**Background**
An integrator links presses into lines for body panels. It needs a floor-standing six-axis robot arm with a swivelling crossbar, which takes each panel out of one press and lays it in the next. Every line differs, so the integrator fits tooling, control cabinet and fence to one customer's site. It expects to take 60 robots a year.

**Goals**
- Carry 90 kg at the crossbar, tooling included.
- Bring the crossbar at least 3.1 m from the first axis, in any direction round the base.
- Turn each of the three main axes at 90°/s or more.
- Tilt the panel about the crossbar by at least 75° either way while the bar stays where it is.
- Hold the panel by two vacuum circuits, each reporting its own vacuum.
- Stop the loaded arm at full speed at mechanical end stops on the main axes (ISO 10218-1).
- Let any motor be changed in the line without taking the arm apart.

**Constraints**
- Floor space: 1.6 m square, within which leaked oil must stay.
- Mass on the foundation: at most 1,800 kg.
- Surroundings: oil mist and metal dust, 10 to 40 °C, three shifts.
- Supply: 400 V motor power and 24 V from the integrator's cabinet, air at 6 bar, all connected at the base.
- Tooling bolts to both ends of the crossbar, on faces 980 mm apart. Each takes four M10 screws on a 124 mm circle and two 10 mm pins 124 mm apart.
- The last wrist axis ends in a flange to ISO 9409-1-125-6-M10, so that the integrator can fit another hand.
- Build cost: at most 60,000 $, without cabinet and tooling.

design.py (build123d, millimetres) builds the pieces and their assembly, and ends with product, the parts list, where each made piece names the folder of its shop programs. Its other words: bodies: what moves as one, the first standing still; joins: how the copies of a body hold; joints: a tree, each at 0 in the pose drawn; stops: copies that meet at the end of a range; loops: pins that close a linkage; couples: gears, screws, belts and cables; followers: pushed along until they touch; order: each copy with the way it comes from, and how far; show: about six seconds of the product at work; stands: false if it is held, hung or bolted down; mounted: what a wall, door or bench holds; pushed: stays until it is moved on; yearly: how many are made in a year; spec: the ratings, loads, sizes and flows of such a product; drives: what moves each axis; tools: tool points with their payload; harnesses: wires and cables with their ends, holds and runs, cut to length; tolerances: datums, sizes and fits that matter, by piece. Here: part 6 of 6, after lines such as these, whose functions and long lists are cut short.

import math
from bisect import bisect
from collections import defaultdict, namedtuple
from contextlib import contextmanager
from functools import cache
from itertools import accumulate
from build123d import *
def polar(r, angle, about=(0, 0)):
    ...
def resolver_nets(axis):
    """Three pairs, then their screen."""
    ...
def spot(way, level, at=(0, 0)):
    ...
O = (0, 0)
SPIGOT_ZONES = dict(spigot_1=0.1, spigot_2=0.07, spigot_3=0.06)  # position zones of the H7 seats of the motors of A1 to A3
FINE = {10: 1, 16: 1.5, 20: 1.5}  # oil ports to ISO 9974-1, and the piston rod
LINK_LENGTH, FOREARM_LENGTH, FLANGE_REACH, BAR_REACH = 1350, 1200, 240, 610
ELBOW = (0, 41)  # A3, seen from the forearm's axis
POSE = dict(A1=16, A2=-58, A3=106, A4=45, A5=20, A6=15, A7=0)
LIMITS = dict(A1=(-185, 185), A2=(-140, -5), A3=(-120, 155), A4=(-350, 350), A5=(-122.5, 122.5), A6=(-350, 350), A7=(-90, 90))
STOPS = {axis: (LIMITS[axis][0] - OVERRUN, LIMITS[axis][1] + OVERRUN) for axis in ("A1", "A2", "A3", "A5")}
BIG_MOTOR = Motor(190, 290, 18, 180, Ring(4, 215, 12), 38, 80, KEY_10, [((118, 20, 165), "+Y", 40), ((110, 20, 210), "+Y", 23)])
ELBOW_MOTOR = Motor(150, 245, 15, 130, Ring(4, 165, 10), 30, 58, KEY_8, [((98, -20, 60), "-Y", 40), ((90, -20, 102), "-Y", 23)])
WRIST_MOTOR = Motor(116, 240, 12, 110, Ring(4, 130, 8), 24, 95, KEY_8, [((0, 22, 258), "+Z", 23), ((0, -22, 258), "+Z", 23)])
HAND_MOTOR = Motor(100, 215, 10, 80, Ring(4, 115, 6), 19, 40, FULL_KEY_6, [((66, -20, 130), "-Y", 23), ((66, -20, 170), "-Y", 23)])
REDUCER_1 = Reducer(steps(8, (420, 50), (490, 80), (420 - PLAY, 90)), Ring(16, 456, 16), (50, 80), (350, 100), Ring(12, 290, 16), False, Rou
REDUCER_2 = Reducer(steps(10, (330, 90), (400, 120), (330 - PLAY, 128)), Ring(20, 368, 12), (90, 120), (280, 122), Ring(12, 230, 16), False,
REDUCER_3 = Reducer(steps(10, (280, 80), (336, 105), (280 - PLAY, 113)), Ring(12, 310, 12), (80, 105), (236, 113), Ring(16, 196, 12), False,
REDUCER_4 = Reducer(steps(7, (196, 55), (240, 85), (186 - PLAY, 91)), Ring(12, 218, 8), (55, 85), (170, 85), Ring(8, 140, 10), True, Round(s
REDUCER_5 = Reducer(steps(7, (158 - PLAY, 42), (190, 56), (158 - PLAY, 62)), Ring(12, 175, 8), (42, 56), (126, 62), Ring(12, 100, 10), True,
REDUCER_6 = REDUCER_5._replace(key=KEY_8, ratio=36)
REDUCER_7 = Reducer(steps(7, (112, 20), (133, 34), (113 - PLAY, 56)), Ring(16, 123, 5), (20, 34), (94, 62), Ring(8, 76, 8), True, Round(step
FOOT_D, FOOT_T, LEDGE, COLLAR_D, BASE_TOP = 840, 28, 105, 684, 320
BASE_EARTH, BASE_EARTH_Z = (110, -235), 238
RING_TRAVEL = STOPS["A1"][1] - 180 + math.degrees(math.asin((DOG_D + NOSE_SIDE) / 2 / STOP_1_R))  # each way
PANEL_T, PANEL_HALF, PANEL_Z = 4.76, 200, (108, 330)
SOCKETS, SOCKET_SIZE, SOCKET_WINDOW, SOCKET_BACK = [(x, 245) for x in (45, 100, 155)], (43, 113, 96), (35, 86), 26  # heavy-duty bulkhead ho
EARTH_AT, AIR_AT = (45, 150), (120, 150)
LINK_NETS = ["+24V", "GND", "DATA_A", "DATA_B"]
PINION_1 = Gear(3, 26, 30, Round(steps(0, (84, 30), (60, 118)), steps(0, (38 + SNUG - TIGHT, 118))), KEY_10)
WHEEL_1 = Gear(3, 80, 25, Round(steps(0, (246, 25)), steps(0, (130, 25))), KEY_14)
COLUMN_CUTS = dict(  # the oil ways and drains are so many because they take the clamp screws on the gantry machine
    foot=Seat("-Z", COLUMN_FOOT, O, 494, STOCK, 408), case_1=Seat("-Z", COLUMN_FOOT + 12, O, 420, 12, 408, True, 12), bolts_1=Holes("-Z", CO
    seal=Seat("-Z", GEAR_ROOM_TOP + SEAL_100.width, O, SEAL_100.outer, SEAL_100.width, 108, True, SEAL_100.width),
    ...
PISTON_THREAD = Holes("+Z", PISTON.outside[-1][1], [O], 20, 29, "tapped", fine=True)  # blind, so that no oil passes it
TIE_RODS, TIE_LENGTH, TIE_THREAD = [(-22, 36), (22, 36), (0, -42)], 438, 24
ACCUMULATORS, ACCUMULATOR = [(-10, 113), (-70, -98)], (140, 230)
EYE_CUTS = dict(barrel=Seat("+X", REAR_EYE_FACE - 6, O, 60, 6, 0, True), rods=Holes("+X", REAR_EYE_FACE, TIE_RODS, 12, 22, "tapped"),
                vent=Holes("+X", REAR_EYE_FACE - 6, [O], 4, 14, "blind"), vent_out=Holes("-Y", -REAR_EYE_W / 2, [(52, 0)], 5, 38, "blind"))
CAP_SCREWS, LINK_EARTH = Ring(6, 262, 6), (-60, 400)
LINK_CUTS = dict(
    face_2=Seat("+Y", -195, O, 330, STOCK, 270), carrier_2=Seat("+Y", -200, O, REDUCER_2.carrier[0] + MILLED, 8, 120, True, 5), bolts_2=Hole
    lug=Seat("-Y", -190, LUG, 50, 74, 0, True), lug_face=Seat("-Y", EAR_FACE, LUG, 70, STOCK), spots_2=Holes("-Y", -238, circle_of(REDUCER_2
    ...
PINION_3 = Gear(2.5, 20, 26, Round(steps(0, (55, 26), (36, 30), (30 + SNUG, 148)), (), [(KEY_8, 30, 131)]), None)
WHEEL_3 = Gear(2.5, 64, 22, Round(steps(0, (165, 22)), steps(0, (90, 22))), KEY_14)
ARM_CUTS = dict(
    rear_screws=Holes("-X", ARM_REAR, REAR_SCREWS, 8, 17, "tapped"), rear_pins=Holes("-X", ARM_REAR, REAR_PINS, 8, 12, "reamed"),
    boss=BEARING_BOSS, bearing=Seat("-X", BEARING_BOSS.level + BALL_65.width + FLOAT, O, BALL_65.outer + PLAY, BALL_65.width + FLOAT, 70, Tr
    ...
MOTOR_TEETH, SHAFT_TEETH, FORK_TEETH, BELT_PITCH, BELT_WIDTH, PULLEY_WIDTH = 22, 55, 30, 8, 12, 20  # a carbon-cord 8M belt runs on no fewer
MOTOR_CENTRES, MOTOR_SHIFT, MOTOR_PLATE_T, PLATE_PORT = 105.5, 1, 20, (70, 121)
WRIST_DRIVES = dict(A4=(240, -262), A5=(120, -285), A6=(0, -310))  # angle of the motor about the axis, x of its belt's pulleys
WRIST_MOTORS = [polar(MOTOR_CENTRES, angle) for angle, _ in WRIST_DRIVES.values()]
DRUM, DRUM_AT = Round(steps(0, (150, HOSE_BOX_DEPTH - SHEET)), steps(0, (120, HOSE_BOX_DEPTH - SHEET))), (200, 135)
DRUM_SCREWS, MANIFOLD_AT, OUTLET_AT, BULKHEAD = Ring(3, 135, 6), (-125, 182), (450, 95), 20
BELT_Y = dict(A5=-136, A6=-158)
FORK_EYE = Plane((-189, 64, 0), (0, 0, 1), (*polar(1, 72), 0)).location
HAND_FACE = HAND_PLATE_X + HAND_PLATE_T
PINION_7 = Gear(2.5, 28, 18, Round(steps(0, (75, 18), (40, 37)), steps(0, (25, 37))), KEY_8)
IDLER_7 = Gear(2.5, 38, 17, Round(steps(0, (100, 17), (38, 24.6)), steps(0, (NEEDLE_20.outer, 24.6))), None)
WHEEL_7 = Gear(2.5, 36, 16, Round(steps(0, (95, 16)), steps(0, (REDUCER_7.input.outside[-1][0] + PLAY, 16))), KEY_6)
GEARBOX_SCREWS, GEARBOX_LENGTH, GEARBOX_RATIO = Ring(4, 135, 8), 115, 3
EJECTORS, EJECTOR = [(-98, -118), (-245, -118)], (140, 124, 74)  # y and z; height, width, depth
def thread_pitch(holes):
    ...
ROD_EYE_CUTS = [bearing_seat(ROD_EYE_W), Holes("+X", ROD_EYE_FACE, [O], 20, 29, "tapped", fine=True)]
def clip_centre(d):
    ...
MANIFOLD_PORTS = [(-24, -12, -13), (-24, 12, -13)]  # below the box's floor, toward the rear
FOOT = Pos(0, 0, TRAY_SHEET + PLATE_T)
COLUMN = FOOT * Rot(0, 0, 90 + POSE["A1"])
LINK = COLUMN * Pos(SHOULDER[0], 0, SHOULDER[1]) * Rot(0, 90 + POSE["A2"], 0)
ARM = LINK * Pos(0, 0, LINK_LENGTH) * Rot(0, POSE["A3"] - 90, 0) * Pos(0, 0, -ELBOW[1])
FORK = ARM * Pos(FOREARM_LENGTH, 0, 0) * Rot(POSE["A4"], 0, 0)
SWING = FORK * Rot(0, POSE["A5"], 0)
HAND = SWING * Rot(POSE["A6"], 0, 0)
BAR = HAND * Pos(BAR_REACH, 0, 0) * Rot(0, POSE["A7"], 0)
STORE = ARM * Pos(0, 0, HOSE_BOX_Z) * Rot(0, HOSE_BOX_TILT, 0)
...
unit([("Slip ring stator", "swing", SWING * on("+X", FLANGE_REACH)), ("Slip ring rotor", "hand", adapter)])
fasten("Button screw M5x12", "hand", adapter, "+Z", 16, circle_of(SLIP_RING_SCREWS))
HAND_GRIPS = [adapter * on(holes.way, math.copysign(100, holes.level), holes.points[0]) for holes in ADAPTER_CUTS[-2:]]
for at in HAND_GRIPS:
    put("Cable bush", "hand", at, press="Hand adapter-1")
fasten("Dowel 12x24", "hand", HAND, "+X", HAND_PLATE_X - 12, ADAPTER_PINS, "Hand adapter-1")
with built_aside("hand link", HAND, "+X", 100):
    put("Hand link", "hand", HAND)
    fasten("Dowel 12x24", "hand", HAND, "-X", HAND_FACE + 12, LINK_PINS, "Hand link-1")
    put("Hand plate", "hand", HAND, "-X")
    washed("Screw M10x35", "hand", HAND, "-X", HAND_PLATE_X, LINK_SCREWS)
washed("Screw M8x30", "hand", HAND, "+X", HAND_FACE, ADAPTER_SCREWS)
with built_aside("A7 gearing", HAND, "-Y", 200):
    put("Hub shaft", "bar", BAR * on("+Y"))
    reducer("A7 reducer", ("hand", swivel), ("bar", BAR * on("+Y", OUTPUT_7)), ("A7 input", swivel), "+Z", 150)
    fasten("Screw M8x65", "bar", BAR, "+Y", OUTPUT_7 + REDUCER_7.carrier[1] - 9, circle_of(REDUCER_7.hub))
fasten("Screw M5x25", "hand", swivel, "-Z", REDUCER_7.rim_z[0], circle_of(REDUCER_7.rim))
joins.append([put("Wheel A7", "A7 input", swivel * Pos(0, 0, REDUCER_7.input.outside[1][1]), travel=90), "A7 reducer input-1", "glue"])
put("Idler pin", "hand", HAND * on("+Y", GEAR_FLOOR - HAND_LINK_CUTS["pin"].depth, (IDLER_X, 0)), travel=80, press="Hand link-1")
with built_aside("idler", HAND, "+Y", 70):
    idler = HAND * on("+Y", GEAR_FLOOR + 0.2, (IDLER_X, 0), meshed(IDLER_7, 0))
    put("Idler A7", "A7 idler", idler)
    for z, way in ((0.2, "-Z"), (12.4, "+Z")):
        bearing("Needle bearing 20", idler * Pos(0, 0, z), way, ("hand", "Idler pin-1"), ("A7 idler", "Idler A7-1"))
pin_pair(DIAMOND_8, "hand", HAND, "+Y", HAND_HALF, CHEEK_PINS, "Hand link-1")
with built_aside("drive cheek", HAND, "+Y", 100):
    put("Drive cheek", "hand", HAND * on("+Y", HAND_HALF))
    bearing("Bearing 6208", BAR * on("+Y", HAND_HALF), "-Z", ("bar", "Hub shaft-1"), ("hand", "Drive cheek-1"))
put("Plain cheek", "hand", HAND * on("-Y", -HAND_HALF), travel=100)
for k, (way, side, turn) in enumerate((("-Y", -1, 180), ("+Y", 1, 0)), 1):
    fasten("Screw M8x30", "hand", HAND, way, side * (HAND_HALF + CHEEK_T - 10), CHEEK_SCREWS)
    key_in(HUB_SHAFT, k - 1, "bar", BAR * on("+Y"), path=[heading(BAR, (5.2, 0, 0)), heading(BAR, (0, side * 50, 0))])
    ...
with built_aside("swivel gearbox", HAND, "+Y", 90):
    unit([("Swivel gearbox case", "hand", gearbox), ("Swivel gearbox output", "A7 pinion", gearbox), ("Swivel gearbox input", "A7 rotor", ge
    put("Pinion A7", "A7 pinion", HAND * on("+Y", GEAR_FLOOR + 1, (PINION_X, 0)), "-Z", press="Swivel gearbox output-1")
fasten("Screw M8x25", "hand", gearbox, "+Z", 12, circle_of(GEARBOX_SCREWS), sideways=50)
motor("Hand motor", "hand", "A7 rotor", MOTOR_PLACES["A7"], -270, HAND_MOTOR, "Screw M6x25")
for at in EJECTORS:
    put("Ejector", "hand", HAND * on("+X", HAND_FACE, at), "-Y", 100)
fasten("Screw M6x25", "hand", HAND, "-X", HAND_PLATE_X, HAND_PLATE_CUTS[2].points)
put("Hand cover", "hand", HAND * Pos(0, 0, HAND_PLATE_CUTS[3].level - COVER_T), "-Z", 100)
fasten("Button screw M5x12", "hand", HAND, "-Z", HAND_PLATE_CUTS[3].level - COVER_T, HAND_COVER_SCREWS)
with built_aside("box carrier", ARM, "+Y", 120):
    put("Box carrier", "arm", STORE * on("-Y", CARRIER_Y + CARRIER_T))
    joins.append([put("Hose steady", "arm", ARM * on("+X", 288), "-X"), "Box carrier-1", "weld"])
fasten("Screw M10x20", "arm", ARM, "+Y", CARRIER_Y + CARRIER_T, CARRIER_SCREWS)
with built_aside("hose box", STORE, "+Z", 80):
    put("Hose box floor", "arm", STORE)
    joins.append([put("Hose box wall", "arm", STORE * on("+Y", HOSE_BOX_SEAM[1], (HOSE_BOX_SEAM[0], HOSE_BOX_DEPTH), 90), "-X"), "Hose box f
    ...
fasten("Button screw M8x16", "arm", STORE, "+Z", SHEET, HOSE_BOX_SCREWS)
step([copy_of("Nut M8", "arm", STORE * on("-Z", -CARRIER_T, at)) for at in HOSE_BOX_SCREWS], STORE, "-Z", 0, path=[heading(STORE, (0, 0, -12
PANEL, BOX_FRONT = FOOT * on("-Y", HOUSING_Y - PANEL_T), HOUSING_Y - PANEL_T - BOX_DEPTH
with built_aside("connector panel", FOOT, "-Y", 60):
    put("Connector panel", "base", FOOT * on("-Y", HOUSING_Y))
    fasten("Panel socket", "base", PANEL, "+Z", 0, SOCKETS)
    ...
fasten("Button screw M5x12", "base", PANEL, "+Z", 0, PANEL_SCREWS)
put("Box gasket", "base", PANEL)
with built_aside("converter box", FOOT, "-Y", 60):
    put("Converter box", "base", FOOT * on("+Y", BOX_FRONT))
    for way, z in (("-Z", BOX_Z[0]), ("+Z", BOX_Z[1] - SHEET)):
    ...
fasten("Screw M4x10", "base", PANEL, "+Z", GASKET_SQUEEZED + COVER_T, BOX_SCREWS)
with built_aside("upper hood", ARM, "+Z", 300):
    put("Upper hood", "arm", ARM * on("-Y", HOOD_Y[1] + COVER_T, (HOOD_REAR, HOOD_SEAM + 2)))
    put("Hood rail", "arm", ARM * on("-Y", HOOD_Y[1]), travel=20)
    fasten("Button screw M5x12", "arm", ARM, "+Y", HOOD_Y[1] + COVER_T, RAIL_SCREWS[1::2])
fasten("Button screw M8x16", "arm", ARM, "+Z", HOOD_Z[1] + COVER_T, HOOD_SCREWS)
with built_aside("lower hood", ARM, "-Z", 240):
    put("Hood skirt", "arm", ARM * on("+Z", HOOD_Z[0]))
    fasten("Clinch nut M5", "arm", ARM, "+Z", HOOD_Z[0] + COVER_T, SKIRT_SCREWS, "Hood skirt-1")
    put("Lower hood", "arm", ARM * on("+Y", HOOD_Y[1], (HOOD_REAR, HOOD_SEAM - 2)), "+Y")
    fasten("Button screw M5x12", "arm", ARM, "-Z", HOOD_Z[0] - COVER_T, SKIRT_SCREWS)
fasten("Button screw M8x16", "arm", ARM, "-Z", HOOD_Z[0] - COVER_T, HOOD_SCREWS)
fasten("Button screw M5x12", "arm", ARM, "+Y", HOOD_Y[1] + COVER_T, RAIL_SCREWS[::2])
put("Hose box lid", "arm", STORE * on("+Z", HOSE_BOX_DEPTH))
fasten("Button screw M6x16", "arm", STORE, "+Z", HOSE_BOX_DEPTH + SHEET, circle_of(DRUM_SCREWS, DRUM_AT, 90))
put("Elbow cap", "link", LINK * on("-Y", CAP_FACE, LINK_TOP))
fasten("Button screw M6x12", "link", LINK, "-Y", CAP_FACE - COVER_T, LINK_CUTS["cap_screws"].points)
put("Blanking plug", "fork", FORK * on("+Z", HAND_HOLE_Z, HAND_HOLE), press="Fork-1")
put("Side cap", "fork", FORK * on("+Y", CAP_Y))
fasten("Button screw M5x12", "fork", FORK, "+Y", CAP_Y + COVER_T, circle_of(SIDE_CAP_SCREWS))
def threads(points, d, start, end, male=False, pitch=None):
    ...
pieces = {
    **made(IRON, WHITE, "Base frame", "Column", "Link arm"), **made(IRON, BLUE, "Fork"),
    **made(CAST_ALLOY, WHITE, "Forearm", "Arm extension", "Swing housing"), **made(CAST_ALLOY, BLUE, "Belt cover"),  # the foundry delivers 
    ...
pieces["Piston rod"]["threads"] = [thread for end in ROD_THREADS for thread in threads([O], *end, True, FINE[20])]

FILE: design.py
pieces["Piston"]["threads"] = threads([O], PISTON_THREAD.d, PISTON_THREAD.level, PISTON_THREAD.level - PISTON_THREAD.depth, pitch=FINE[20])
pieces["Tie rod"]["threads"] = [*threads([O], 12, 0, TIE_THREAD, True), *threads([O], 12, TIE_LENGTH, TIE_LENGTH - TIE_THREAD, True)]
for name, holes in (("Rear eye", EYE_CUTS["rods"]), ("Rod eye", ROD_EYE_CUTS[1])):
    pieces[name]["threads"] = [{"male": False, "d": holes.d, "pitch": thread_pitch(holes), "from": [holes.level, *at], "to": [holes.level - holes.depth, *at]} for at in holes.points]


def hinge(name, on_body, frame, way, at=(0, 0, 0), moves=None):
    limits = {"range": [end - POSE[name] for end in (LIMITS | STOPS)[name]]} if name in LIMITS else {}
    return {"name": name, "type": "hinge", "on": on_body, "moves": moves or name, "at": point(frame, *at), "axis": heading(frame, way), **limits}


def runs_on(name, on_body, copy, frame, way):
    """A shaft that turns about the axis of that copy."""
    piece, _, number = copy.rpartition("-")
    return {**hinge(name, on_body, frame, way), "at": point(places[piece][int(number) - 1])}


def couple(follows, drive, follower, driver, **how):
    return {"follows": follows, "drive": drive, "between": [follower, driver], **how}


def drive(axis, name, number, torque, ahead, gearing, speed, **more):
    """Rated torque at the joint is the motor's through the stages ahead and the reducer at 85%, or the reducer's own if that is less; the peak is 2.5 times that."""
    rated = min(round(0.85 * torque * ahead * gearing.ratio, -1), gearing.torque)
    return {"joint": axis, "by": [f"{name} case-{number}", f"{name} rotor-{number}"], "rated": rated, "peak": 2.5 * rated, "speed": speed, "brake": True, **more}


def in_seat(seat):
    """A point on the wall of a bore, or near the rim of a face."""
    at, level = (polar(seat.d / 2, 90, seat.at), seat.level + 2 * int(seat.way[0] + "1")) if seat.fit else (polar(0.45 * seat.d, 90, seat.at), seat.level)
    return [round(v, 3) for v in spot(seat.way, level, at)]


def lined_up(cuts, datums, spigots):
    """Tolerances of the seats that line up a casting's drives. Datums: a reducer's face, then bores."""
    bores = [*({"at": in_seat(cuts[name]), "size": "H7"} for name in datums[1:]), *({"at": in_seat(cuts[name]), "size": "H7", "position": SPIGOT_ZONES[name]} for name in spigots)]
    return {"datums": [in_seat(cuts[name]) for name in datums], "features": bores}


# Supply rails, all from the control cabinet, which fuses each and whose stop circuit, with the fence's gate in it, cuts the drives and the brake outputs:
#   400 V three-phase, one servo drive to each motor: A1 and A2 19 A, A3 18 A (socket X20); A4 to A6 5.5 A, A7 2.4 A (socket X21)
#   24 V, one output to each holding brake, 0.5 to 1.2 A, on the two thin cores of its motor's cable
#   24 V 0.3 A to the converter board, fused there at 1 A (socket X31); it has an exciter and a tracking converter for each resolver, and answers over RS-485
#   24 V 0.2 A to the ejectors' switches and to their suction and blow-off valves, with each one's own vacuum signal back (socket X31); air at 6 bar
#   Earth: a core to each motor's case, and wires from X20 to the panel's stud, the base frame and the link arm
# The motors are fed by fine-stranded single cores, which bear 720 to 1360 degrees of twist a metre, in closed sleeves inside the castings and in corrugated conduit outside.
# The brakes' and valves' single cores share these sleeves, so they too are insulated for 600 V, with a thin wall of PTFE.
# Each run is clamped free of twist at the middle of its axis' range. The resolvers' pairs are twisted and screened, and the screens are earthed at the board alone.
# Air: two hoses 8 x 6 to the forearm and one through the wrist leave 4.3 bar of 6 while both ejectors draw 580 Nl/min.
def at_end(on_copy, by, frame, at, out, row="+Z", **more):
    return {"on": on_copy, "by": by, "at": point(frame, *at), "out": heading(frame, out), "row": heading(frame, row), **more}


def held(frame, at, along, by=None):
    return {**({"by": by} if by else {}), "at": point(frame, *at), "along": heading(frame, along)}


def via(frame, *ats):
    return [point(frame, *at) for at in ats]


def sleeved(*way, cover="sleeve"):
    return {"via": list(way), "cover": cover}


def in_conduit(bore, *way):
    return sleeved(*way, cover=f"conduit {bore}")


MOTOR_LINES = dict(  # case, kind, mm2 of the windings' and of the brake's cores, and their amps
    A1=("Main motor case-1", BIG_MOTOR, 6, 0.5, 19, 1.2), A2=("Main motor case-2", BIG_MOTOR, 6, 0.5, 19, 1.2), A3=("Elbow motor case-1", ELBOW_MOTOR, 6, 0.5, 18, 1),
    **{axis: (f"Wrist motor case-{k}", WRIST_MOTOR, 1.5, 0.5, 5.5, 0.7) for k, axis in enumerate(WRIST_DRIVES, 1)}, A7=("Hand motor case-1", HAND_MOTOR, 0.5, 0.25, 2.4, 0.5))
FIRST_PINS = dict(A1=("X20", 1), A2=("X20", 7), A3=("X20", 13), A4=("X21", 1), A5=("X21", 7), A6=("X21", 13), A7=("X21", 19))


def motor_ends(*axes):
    return {f"{axis} {use}": at_end(MOTOR_LINES[axis][0], f"M{thread} {pins}", MOTOR_PLACES[axis], mouth, way, "+X", fitted_in_place=True, keyed="by a numbered sleeve")
            for axis in axes for use, pins, (mouth, way, thread) in zip(("power", "resolver"), (6, 12), MOTOR_LINES[axis][1].sockets)}


def cable(kind, start, end, cores, first=1, second=1):
    """Cores (net, colour, amps) on the pins from first at the start and from second at the end."""
    return {"kind": kind, "from": start, "to": end, "cores": [[net, str(first + k), str(second + k), colour, amps] for k, (net, colour, amps) in enumerate(cores)]}


def power_wires(axis, start, first, end):
    _, _, size, thin, amps, brake = MOTOR_LINES[axis]
    cores = [(f"{axis} U", size, "brown", amps), (f"{axis} V", size, "black", amps), ("PE", size, "green-yellow", 0), (f"{axis} brake+", thin, "red", brake), (f"{axis} brake-", thin, "white", brake), (f"{axis} W", size, "grey", amps)]
    return [[net, f"{start}.{first + k}", f"{end}.{1 + k}", f"{mm2} mm2 {colour} flex 600 V" + " PTFE" * (mm2 == thin), load] for k, (net, mm2, colour, load) in enumerate(cores)]


COLOURS = ("white", "brown", "green", "yellow", "grey", "pink")


def signal_cable(nets, start, end, amps, **pins):
    return cable(f"{math.ceil(len(nets) / 2)}x2x0.14 screened robot cable", start, end, [(net, colour, amps) for net, colour in zip(nets, COLOURS)], **pins)


def resolver_cable(axis, start, end, first=1):
    *nets, screen = resolver_nets(axis)
    line = signal_cable(nets, start, end, 0.05, first=first)
    line["cores"].append([screen, str(first + len(nets)), str(1 + len(nets)), "screen", 0])
    return line

def wrist_pair(k):
    """Across A5 each pair of the resolver is a thin cable of its own, which bears 830 degrees a metre. Sine and cosine are screened; the driven pair is only twisted."""
    *nets, screen = resolver_nets(7)
    line = signal_cable(nets[2 * k:2 * k + 2], "wrist signals", "slip ring", 0.05, first=1 + 2 * k, second=7 + 2 * k)
    if k:
        line["cores"].append([screen, "7", "13", "screen", 0])
    return line | {"kind": f"1x2x0.14 {'screened' if k else 'twisted'} ETFE robot cable", "d": 2.4}


def hose(start, end, d):
    bore = {6: 4, 8: 6, 10: 7.5, 12: 9}[d]
    return {"kind": f"PU hose {d}x{bore}", "d": d, "from": start, "to": end}


def valve_cable(k):
    """Supply and valves are common to both ejectors; each vacuum switch has its own ring."""
    line = signal_cable([*VALVE_NETS[:4], f"HELD{k}"], "rotor", f"valve {k}", 0.1)
    line["cores"][-1][1] = str(4 + k)
    return line


VALVE_NETS = ["24V", "SUCK", "0V", "BLOW", "HELD1", "HELD2"]
SOCKET_ENDS = {name: at_end("Connector panel-1", "heavy-duty 32", PANEL, (*at, -SOCKET_BACK), "-Z", "+Y", drawn=f"Panel socket-{k}", amps=40, fitted_in_place=True, keyed="by coding pins")
               for k, (name, at) in enumerate(zip(("X31", "X21", "X20"), SOCKETS), 1)}
WRIST_PLUGS = {"wrist power": ("M17 6", (0, 13)), "wrist signals": ("M17 17", (0, -13)), "wrist air": ("fitting", (20, 0))}


def later(step_, items):
    """Ends or holds that are closed after that step."""
    return {name: item | {"after": step_} for name, item in items.items()}


def wrist_ends(out, other):
    return {name: {"by": by, "mates": f"{other}.{name}", "body": "arm", "at": point(ARM, -590, *at), "out": heading(ARM, out), "fitted_in_place": True} for name, (by, at) in WRIST_PLUGS.items()}


harnesses = [
    {"name": "Robot cable set", "after": "Shaft guard-1",  # drawn in while the forearm's rear is open; the motor plate is threaded over its end
     "ends": {**motor_ends("A1", "A2", "A3"), **later("@A6 motor", motor_ends(*WRIST_DRIVES)), **later("Hand adapter-1", wrist_ends("-X", "Wrist lines")),
              **{f"J{k}": {"board": "Converter board-1", "ref": f"J{k}", "keyed": "by a numbered sleeve", "fitted_in_place": True} for k in range(1, 9)},
              **later("@hose box", {name: at_end("Air manifold-1", "fitting", STORE * Pos(MANIFOLD_AT), at, "-X", pitch=9) for name, at in zip(("air in", "air out"), MANIFOLD_PORTS)}),
              **SOCKET_ENDS, "air": at_end("Air inlet-1", "fitting", PANEL, (*AIR_AT, -24), "-Z", "+X", pitch=9), "panel earth": at_end("Earth bolt M8x25-1", "ring M8", PANEL, (*EARTH_AT, -PANEL_T), "+X", "-Z"),
              "base earth": at_end("Earth bolt M8x16-1", "ring M8", FOOT, (*BASE_EARTH, BASE_EARTH_Z), "-Y"),
              "link earth": at_end("Earth bolt M6x12-1", "ring M6", LINK, spot("-Y", LINK_CUTS["clip"].level, LINK_EARTH), "-Z", "-Y")},
     "holds": {"base": held(BASE_GRIP, (0, 0, -5), "-Z", "Grommet 48-1"), "column": held(COLUMN_GRIP, clip_centre(34), "+Y", "Cable clamp 34-1"), "port": held(PORT_GRIP, (0, 0, -5), "+Z", "Grommet 56-1"),
               "link": held(LINK_GRIP, clip_centre(45), "+Y", "Cable clamp 45-1"), "elbow": held(ELBOW_GRIP, clip_centre(45), "+Y", "Cable clamp 45-2"),
               **later("@A6 motor", {"arm": held(ARM_GRIP, (0, 0, -5), "+Z", "Grommet 44-1"), "motors": held(ARM, (-600, *PLATE_PORT), "-X")}),
               **later("@hose box", {"manifold": held(STORE, (-240, 165, -35), "+X")}), **later("@connector panel", {"box": held(BOX_GRIP, (0, 0, 5), "+Z", "Cable gland-1")})},
     "runs": [sleeved("X20", 331, *via(FOOT, (155, -285, 275), (75, -270, 322)), "base"), sleeved("X21", 276, *via(FOOT, (105, -320, 285), (55, -295, 325)), "base"), ["X31", 201, *via(FOOT, (40, -335, 285), (20, -305, 315)), "base"],
              ["air", 310, *via(FOOT, (70, -340, 200), (0, -335, 290)), "base"], sleeved("box", 225, *via(FOOT, (-60, -290, 315)), "base"), *[[f"J{k}", length, "box"] for k, length in enumerate((140, 126, 118, 120, 155, 140, 140, 140), 1)],
              sleeved("base", 1080, *via(FOOT, (0, -265, 140), (0, -135, 35), (0, -8, 140), (0, 0, 220), (0, 0, 300), (0, 0, 490)), "column"),  # loose in the sleeve, so that each line twists over its whole length
              sleeved("column", 405, *via(COLUMN, (-75, -15, 850), (-190, -45, 750)), "A1 power"), ["column", 360, *via(COLUMN, (-70, 0, 850), (-190, -5, 790)), "A1 resolver"],
              sleeved("column", 500, *via(COLUMN, (40, 60, 850), (80, 125, 740), (160, 125, 690)), "A2 power"), ["column", 555, *via(COLUMN, (35, 75, 850), (80, 165, 740), (160, 170, 690)), "A2 resolver"],
              sleeved("column", 910, *via(COLUMN, (5, 40, 850), (20, 150, 860), (50, 235, 700), (130, 160, 550), (175, 30, 545)), "port"),
              in_conduit(34, "port", 865, *via(COLUMN, (170, -260, 545), (245, -370, 670), (345, -350, 835)), "link"),
              in_conduit(34, "link", 960, *via(LINK, (25, -295, 400), (25, -245, 580), (15, -230, 900)), "elbow"),
              sleeved("elbow", 870, *via(LINK, (0, -280, 1280), (0, -215, 1355)), *via(ARM, (0, -60, 48), (0, 20, 64), (-60, 75, 95), (-200, *PLATE_PORT)), "arm"),  # 350 of it lie along A3: 390 degrees a metre
              sleeved("arm", 280, "motors"),
              *[run for axis, at, (power, resolver) in zip(WRIST_DRIVES, WRIST_MOTORS, ((355, 355), (350, 285), (285, 250))) for bow in via(ARM, (-725, *((a + b) / 2 for a, b in zip(PLATE_PORT, at))))
                for run in (sleeved("motors", power, bow, f"{axis} power"), ["motors", resolver, bow, f"{axis} resolver"])],
              in_conduit(17, "arm", 475, *via(ARM, (-440, 130, 100), (-330, 185, 70)), "A3 power"), ["arm", 470, *via(ARM, (-420, 130, 90), (-320, 185, 55)), "A3 resolver"],
              ["arm", 385, *via(ARM, (-410, 115, 150), (-320, 155, 178), (-270, 190, 200)), "manifold"], ["manifold", 100, "air in"], ["manifold", 105, "air out"],
              *[sleeved("motors", length, *via(ARM, (-715, 35, 60)), name) for name, length in zip(WRIST_PLUGS, (265, 285, 320))],
              ["X20", 190, *via(FOOT, (110, -340, 195)), "panel earth"], ["X20", 185, "base earth"], ["link", 185, "link earth"]],
     "wires": [*[["PE", f"X20.{pin}", f"{name} earth.1", "4 mm2 green-yellow flex"] for pin, name in ((19, "panel"), (20, "base"), (21, "link"))],
               *[wire for axis, pins in FIRST_PINS.items() for wire in power_wires(axis, *pins, "wrist power" if axis == "A7" else f"{axis} power")]],
     "cables": [*[resolver_cable(k, f"J{k}", f"A{k} resolver") for k in range(1, 7)], resolver_cable(7, "J7", "wrist signals"), signal_cable(LINK_NETS, "X31", "J8", 0.3),
                signal_cable(VALVE_NETS, "X31", "wrist signals", 0.2, first=5, second=8), hose("air", "air in", 8), hose("air", "air in", 8), hose("air out", "wrist air", 10)]},
    {"name": "Wrist lines", "after": "Hand adapter-1",  # the slip ring's leads are fed in ahead of it, and get their plugs behind the motors
     "ends": {**wrist_ends("+X", "Robot cable set"), "slip ring": at_end("Slip ring stator-1", "lead", SWING, (FLANGE_REACH + 14, 0, 0), "-X", pitch=0.8)},
     "holds": {"tube": held(TUBE_GRIP, (0, 0, -7), "-Z", "Grommet 36-1"), "fork": held(FORK * FORK_EYE, (0, 0, -7), "+Z", "Cable bush-1")},
     "runs": [*[sleeved(name, length, "tube") for name, length in zip(WRIST_PLUGS, (190, 190, 245))], sleeved("tube", 1399, *via(FORK, (-1000, 0, 0), (-236, 0, 0)), "fork", cover="braid"),
              sleeved("fork", 680, *via(FORK, (-163, 112, 0), (-95, 149, 0), (-30, 156, 0), (0, 120, 0)), *via(SWING, (-25, 45, 0), (-10, 8, 0), (30, 0, 0)), "slip ring")],
     "wires": [*power_wires("A7", "wrist power", 1, "slip ring"), *[[net, f"wrist signals.{8 + k}", f"slip ring.{14 + k}", f"0.14 mm2 {colour} flex 600 V PTFE", 0.2] for k, (net, colour) in enumerate(zip(VALVE_NETS, COLOURS))]],
     "cables": [*[wrist_pair(k) for k in range(3)], hose("wrist air", "slip ring", 8)]},
    {"name": "Hand motor lines", "after": "Hand cover-1",
     "ends": {**motor_ends("A7"), "rotor": at_end("Slip ring rotor-1", "lead", adapter, (35, 0, 30), "+X", "+Y", pitch=1)},
     "holds": {"bush": held(HAND_GRIPS[0], (0, 0, -7), "+Z", "Cable bush-2")},
     "runs": [["rotor", 59, "bush"], in_conduit(10, "bush", 290, *via(HAND, (280, 250, 45)), "A7 power"), ["bush", 335, *via(HAND, (272, 290, 45)), "A7 resolver"]],
     "wires": power_wires("A7", "rotor", 1, "A7 power"), "cables": [resolver_cable(7, "rotor", "A7 resolver", 7)]},
    {"name": "Ejector lines", "after": "Hand cover-1",
     "ends": {"rotor": at_end("Slip ring rotor-1", "lead", adapter, (-35, 0, 30), "-X", "+Y", pitch=1),
              **{f"{use} {k}": at_end(f"Ejector-{k}", by, HAND, (HAND_FACE + x, y - 30, z + EJECTOR[2] / 2), "+Z", "+X") for k, (y, z) in enumerate(EJECTORS, 1) for use, by, x in (("valve", "M12 5", 50), ("air", "fitting", 85))}},
     "holds": {"bush": held(HAND_GRIPS[1], (0, 0, -7), "+Z", "Cable bush-3")},
     "runs": [["rotor", 59, "bush"], *[["bush", length + more, *via(HAND, (300, y, 15)), f"{use} {k}"] for k, y, length in ((1, -170, 200), (2, -200, 245)) for use, more in (("valve", 0), ("air", 45))]],
     "cables": [line for k in (1, 2) for line in (valve_cable(k), hose("rotor", f"air {k}", 6))]},
    *[{"name": f"Suction hose {k}", "after": "Hand cover-1",  # each is pushed into its union before the coupling goes into the tube
       "ends": {"ejector": at_end(f"Ejector-{3 - k}", "fitting", places["Ejector"][2 - k], (0, 0, EJECTOR[0] + 8), "+Z", "+X"),
                "union": at_end(f"Suction union-{k}", "fitting", places["Suction union"][k - 1], (0, 0, -12), "-Z", "+X", after=f"Lock nut M20-{k}")},
       "holds": {"bar": held(places["Cable bush"][2 + k], (0, 0, -7), "-Z", f"Cable bush-{3 + k}")},
       "runs": [sleeved("ejector", length, *via(HAND, *way), "bar", cover="braid"), ["bar", 135, "union"]],
       "cables": [hose("ejector", "union", 12)]} for k, length, way in ((1, 580, [(530, -240, -170), (590, -300, -230)]), (2, 630, [(530, -40, -160), (600, 250, -200)]))],
    {"name": "Tool air line", "after": "@connector panel",
     "ends": {"manifold": at_end("Air manifold-1", "fitting", STORE * Pos(MANIFOLD_AT), (10.1, 0, 30), "+X"), "coupling": at_end("Tool line coupling-1", "fitting", STORE * Pos(OUTLET_AT), (-10.1, 0, 16), "-X")},
     "runs": [["manifold", 1310, *via(STORE, *[(*polar(105, 90 - 60 * k, DRUM_AT), 40 - 3 * k) for k in range(7)]), "coupling"]],
     "cables": [hose("manifold", "coupling", 8)]},
    {"name": "Drain hose A1", "after": "Drain union-1",
     "ends": {"reducer": at_end("Drain fitting-1", "fitting", places["Drain fitting"][0], (0, 0, 28), "+Z", "+X"), "union": at_end("Drain union-1", "fitting", places["Drain union"][0], (0, 0, -36), "-Z", "+X")},
     "runs": [["reducer", 365, *via(FOOT, (0, 140, 115)), "union"]],
     "cables": [hose("reducer", "union", 12)]}]

product = {
    "name": "Crossbar press transfer robot",
    "yearly": 60,
    "pieces": pieces,
    "bodies": bodies,
    "joins": joins,
    "joints": [  # A1, A2, A3 and A5 end at their buffers; the controller alone limits the others
        hinge("A1", "base", COLUMN, "+Z", (0, 0, BASE_TOP + 50), "column"), hinge("A2", "column", LINK, "+Y", moves="link"), hinge("A3", "link", ARM, "+Y", (0, 0, ELBOW[1]), "arm"),
        hinge("A4", "arm", FORK, "+X", moves="fork"), hinge("A5", "fork", SWING, "+Y", moves="swing"), hinge("A6", "swing", HAND, "+X", (FLANGE_REACH, 0, 0), "hand"), hinge("A7", "hand", BAR, "+Y", moves="bar"),
        {**runs_on("stop ring", "base", "Stop ring-1", FOOT, "+Z"), "range": [0, 2 * RING_TRAVEL]},
        {**hinge("cylinder", "column", BALANCER, "+Y"), "range": [-9, 26]},
        {"name": "rod", "type": "slide", "on": "cylinder", "moves": "rod", "at": point(BALANCER, 300, 0, 0), "axis": heading(BALANCER, "+X"), "range": [-26, 190]},
        runs_on("A1 input", "column", "Centre gear A1-1", COLUMN, "+Z"), runs_on("A1 rotor", "column", "Main motor rotor-1", COLUMN, "+Z"), runs_on("A2 rotor", "column", "Main motor rotor-2", COLUMN, "+Y"),
        runs_on("A3 input", "arm", "Centre gear A3-1", ARM, "+Y"), runs_on("A3 rotor", "arm", "Elbow motor rotor-1", ARM, "+Y"),
        runs_on("A4 shaft", "arm", "Bearing 6913 inner-1", ARM, "+X"), runs_on("A5 shaft", "fork", "Bearing 6910 inner-1", ARM, "+X"), runs_on("A6 shaft", "fork", "Bearing 6907 inner-1", ARM, "+X"),
        *[runs_on(f"{axis} rotor", "arm", f"Wrist motor rotor-{k}", ARM, "+X") for k, axis in enumerate(WRIST_DRIVES, 1)],
        runs_on("A5 cross shaft", "fork", "Cross shaft A5-1", FORK, "+Y"), runs_on("A6 cross shaft", "fork", "Cross shaft A6-1", FORK, "+Y"), runs_on("quill", "fork", "Quill-1", FORK, "+Y"),
        *[runs_on(f"{axis} roller", "fork", f"Tension roller ring-{k}", FORK, "+Y") for k, axis in enumerate(BELT_Y, 1)],
        runs_on("centre shaft", "swing", "Centre shaft-1", FORK, "+Y"), runs_on("A6 input", "swing", "Input shaft A6-1", SWING, "+X"),
        runs_on("A7 input", "hand", "Wheel A7-1", HAND, "+Y"), runs_on("A7 idler", "hand", "Idler A7-1", HAND, "+Y"), runs_on("A7 pinion", "hand", "Pinion A7-1", HAND, "+Y"), runs_on("A7 rotor", "hand", "Hand motor rotor-1", HAND, "+Y")],
    "loops": [{"between": ["rod", "link"], "at": point(BALANCER, SPAN.length, 0, 0), "axis": heading(BALANCER, "+Y")}],
    "stops": [{"joint": axis, "at": end - POSE[axis], "between": pair} for axis, pairs in dict(
        A1=[["Stop ring-1", f"Crush buffer-{k}"] for k in (1, 2)], A2=[["Link arm-1", f"Buffer 63-{k}"] for k in (1, 2)], A3=[["Stop post-1", f"Buffer 63-{k}"] for k in (3, 4)],
        A5=[["Swing housing-1", f"Buffer 40-{k}"] for k in (1, 2)]).items() for end, pair in zip(STOPS[axis], pairs)],
    "followers": [{"joint": "stop ring", "between": ["Stop nose-1", "Stop dog-1"], "pushed": True}],

    "couples": [
        couple("A1 input", "A1", "A1 reducer input-1", "A1 reducer carrier-1", ratio=-REDUCER_1.ratio, unit=True),
        couple("A1 rotor", "A1 input", "Pinion A1-1", "Centre gear A1-1", ratio=-WHEEL_1.teeth / PINION_1.teeth),
        couple("A2 rotor", "A2", "A2 reducer input-1", "A2 reducer carrier-1", ratio=REDUCER_2.ratio, unit=True),
        couple("A3 input", "A3", "A3 reducer input-1", "A3 reducer carrier-1", ratio=-REDUCER_3.ratio, unit=True),
        couple("A3 rotor", "A3 input", "Pinion A3-1", "Centre gear A3-1", ratio=-WHEEL_3.teeth / PINION_3.teeth),
        couple("A4 shaft", "A4", "A4 reducer input-1", "A4 reducer carrier-1", ratio=REDUCER_4.ratio, unit=True),
        couple("A4 rotor", "A4 shaft", "Pulley 24-1", "Pulley 65-1", ratio=SHAFT_TEETH / MOTOR_TEETH, belt="Motor belt-1"),
        couple("quill", "A5", "A5 reducer input-1", "A5 reducer carrier-1", ratio=REDUCER_5.ratio, unit=True),
        couple("A5 cross shaft", "quill", "Pulley 20-1", "Pulley 40-1", belt="Belt A5-1"),
        couple("A5 shaft", "A5 cross shaft", "Mitre gear 50-1", "Mitre gear 20-2", ratio=-1),
        couple("A5 rotor", "A5 shaft", "Pulley 24-2", "Pulley 50-1", ratio=SHAFT_TEETH / MOTOR_TEETH, belt="Motor belt-2"),
        couple("A6 input", "A6", "A6 reducer input-1", "A6 reducer carrier-1", ratio=REDUCER_6.ratio, unit=True),
        couple("centre shaft", "A6 input", "Mitre gear 20-3", "Mitre gear 35-2", ratio=1),
        couple("A6 cross shaft", "centre shaft", "Pulley 20-2", "Pulley 20-3", belt="Belt A6-1"),
        couple("A6 shaft", "A6 cross shaft", "Mitre gear 35-1", "Mitre gear 20-1", ratio=-1),
        couple("A6 rotor", "A6 shaft", "Pulley 24-3", "Pulley 35-1", ratio=SHAFT_TEETH / MOTOR_TEETH, belt="Motor belt-3"),
        couple("A7 input", "A7", "A7 reducer input-1", "A7 reducer carrier-1", ratio=REDUCER_7.ratio, unit=True),
        couple("A7 idler", "A7 input", "Idler A7-1", "Wheel A7-1", ratio=-WHEEL_7.teeth / IDLER_7.teeth),
        couple("A7 pinion", "A7 idler", "Pinion A7-1", "Idler A7-1", ratio=-IDLER_7.teeth / PINION_7.teeth),
        couple("A7 rotor", "A7 pinion", "Swivel gearbox input-1", "Swivel gearbox output-1", ratio=GEARBOX_RATIO, unit=True)],
    "drives": [  # stretched out with its load, the arm asks 11.1 kN m of A2, of which the counterbalance takes 7.6
        drive("A1", "Main motor", 1, 27, WHEEL_1.teeth / PINION_1.teeth, REDUCER_1, 105), drive("A2", "Main motor", 2, 27, 1, REDUCER_2, 101),
        drive("A3", "Elbow motor", 1, 23, WHEEL_3.teeth / PINION_3.teeth, REDUCER_3, 107), drive("A4", "Wrist motor", 1, 9, SHAFT_TEETH / MOTOR_TEETH, REDUCER_4, 136),
        drive("A5", "Wrist motor", 2, 9, SHAFT_TEETH / MOTOR_TEETH, REDUCER_5, 129, **{"with": "A4"}),
        drive("A6", "Wrist motor", 3, 9, SHAFT_TEETH / MOTOR_TEETH, REDUCER_6, 206, **{"with": "A5"}),  # it turns with A4 as well
        drive("A7", "Hand motor", 1, 3.2, GEARBOX_RATIO * WHEEL_7.teeth / PINION_7.teeth, REDUCER_7, 180)],
    "tools": [{"on": "Hub shaft-1", "at": point(BAR), "payload_kg": 90}],
    "tolerances": {"Column": lined_up(COLUMN_CUTS, ("shoulder", "case_2", "case_1"), ["spigot_2", "spigot_1"]),
                   "Forearm": lined_up(ARM_CUTS, ("elbow", "pinion", "case_3"), ["spigot_3"]),
                   "together": [["Hand adapter", "Hand plate"], ["Hand link", "Hand plate"]]},
    "harnesses": harnesses,
    "order": order,
    "show": [{"move": {"A2": 8, "A3": -16, "A4": -45, "A5": 30, "A6": -15}, "seconds": 1.3}, {"move": {"A2": -22, "A3": -18, "A5": 62}, "seconds": 1},
             {"move": {"A1": -110, "A6": -105, "A7": 50}, "seconds": 1.6}, {"move": {"A2": 18, "A3": -36, "A5": 40, "A7": -45}, "seconds": 1.1},
             {"move": dict.fromkeys(POSE, 0), "seconds": 1.8}],
    "stands": False,
    "mounted": ["Tray-1"],  # eight resin anchors M20 draw the floor plate onto it and into the foundation
    "spec": {"grams": 1400_000 + 175_000,
             "volts": 400, "flows": [{"of": "oil", "bar": 230, "in": point(head, 10, *ACCUMULATORS[0]), "out": point(head, 10, *ACCUMULATORS[1]), "bore": 8}]},
}
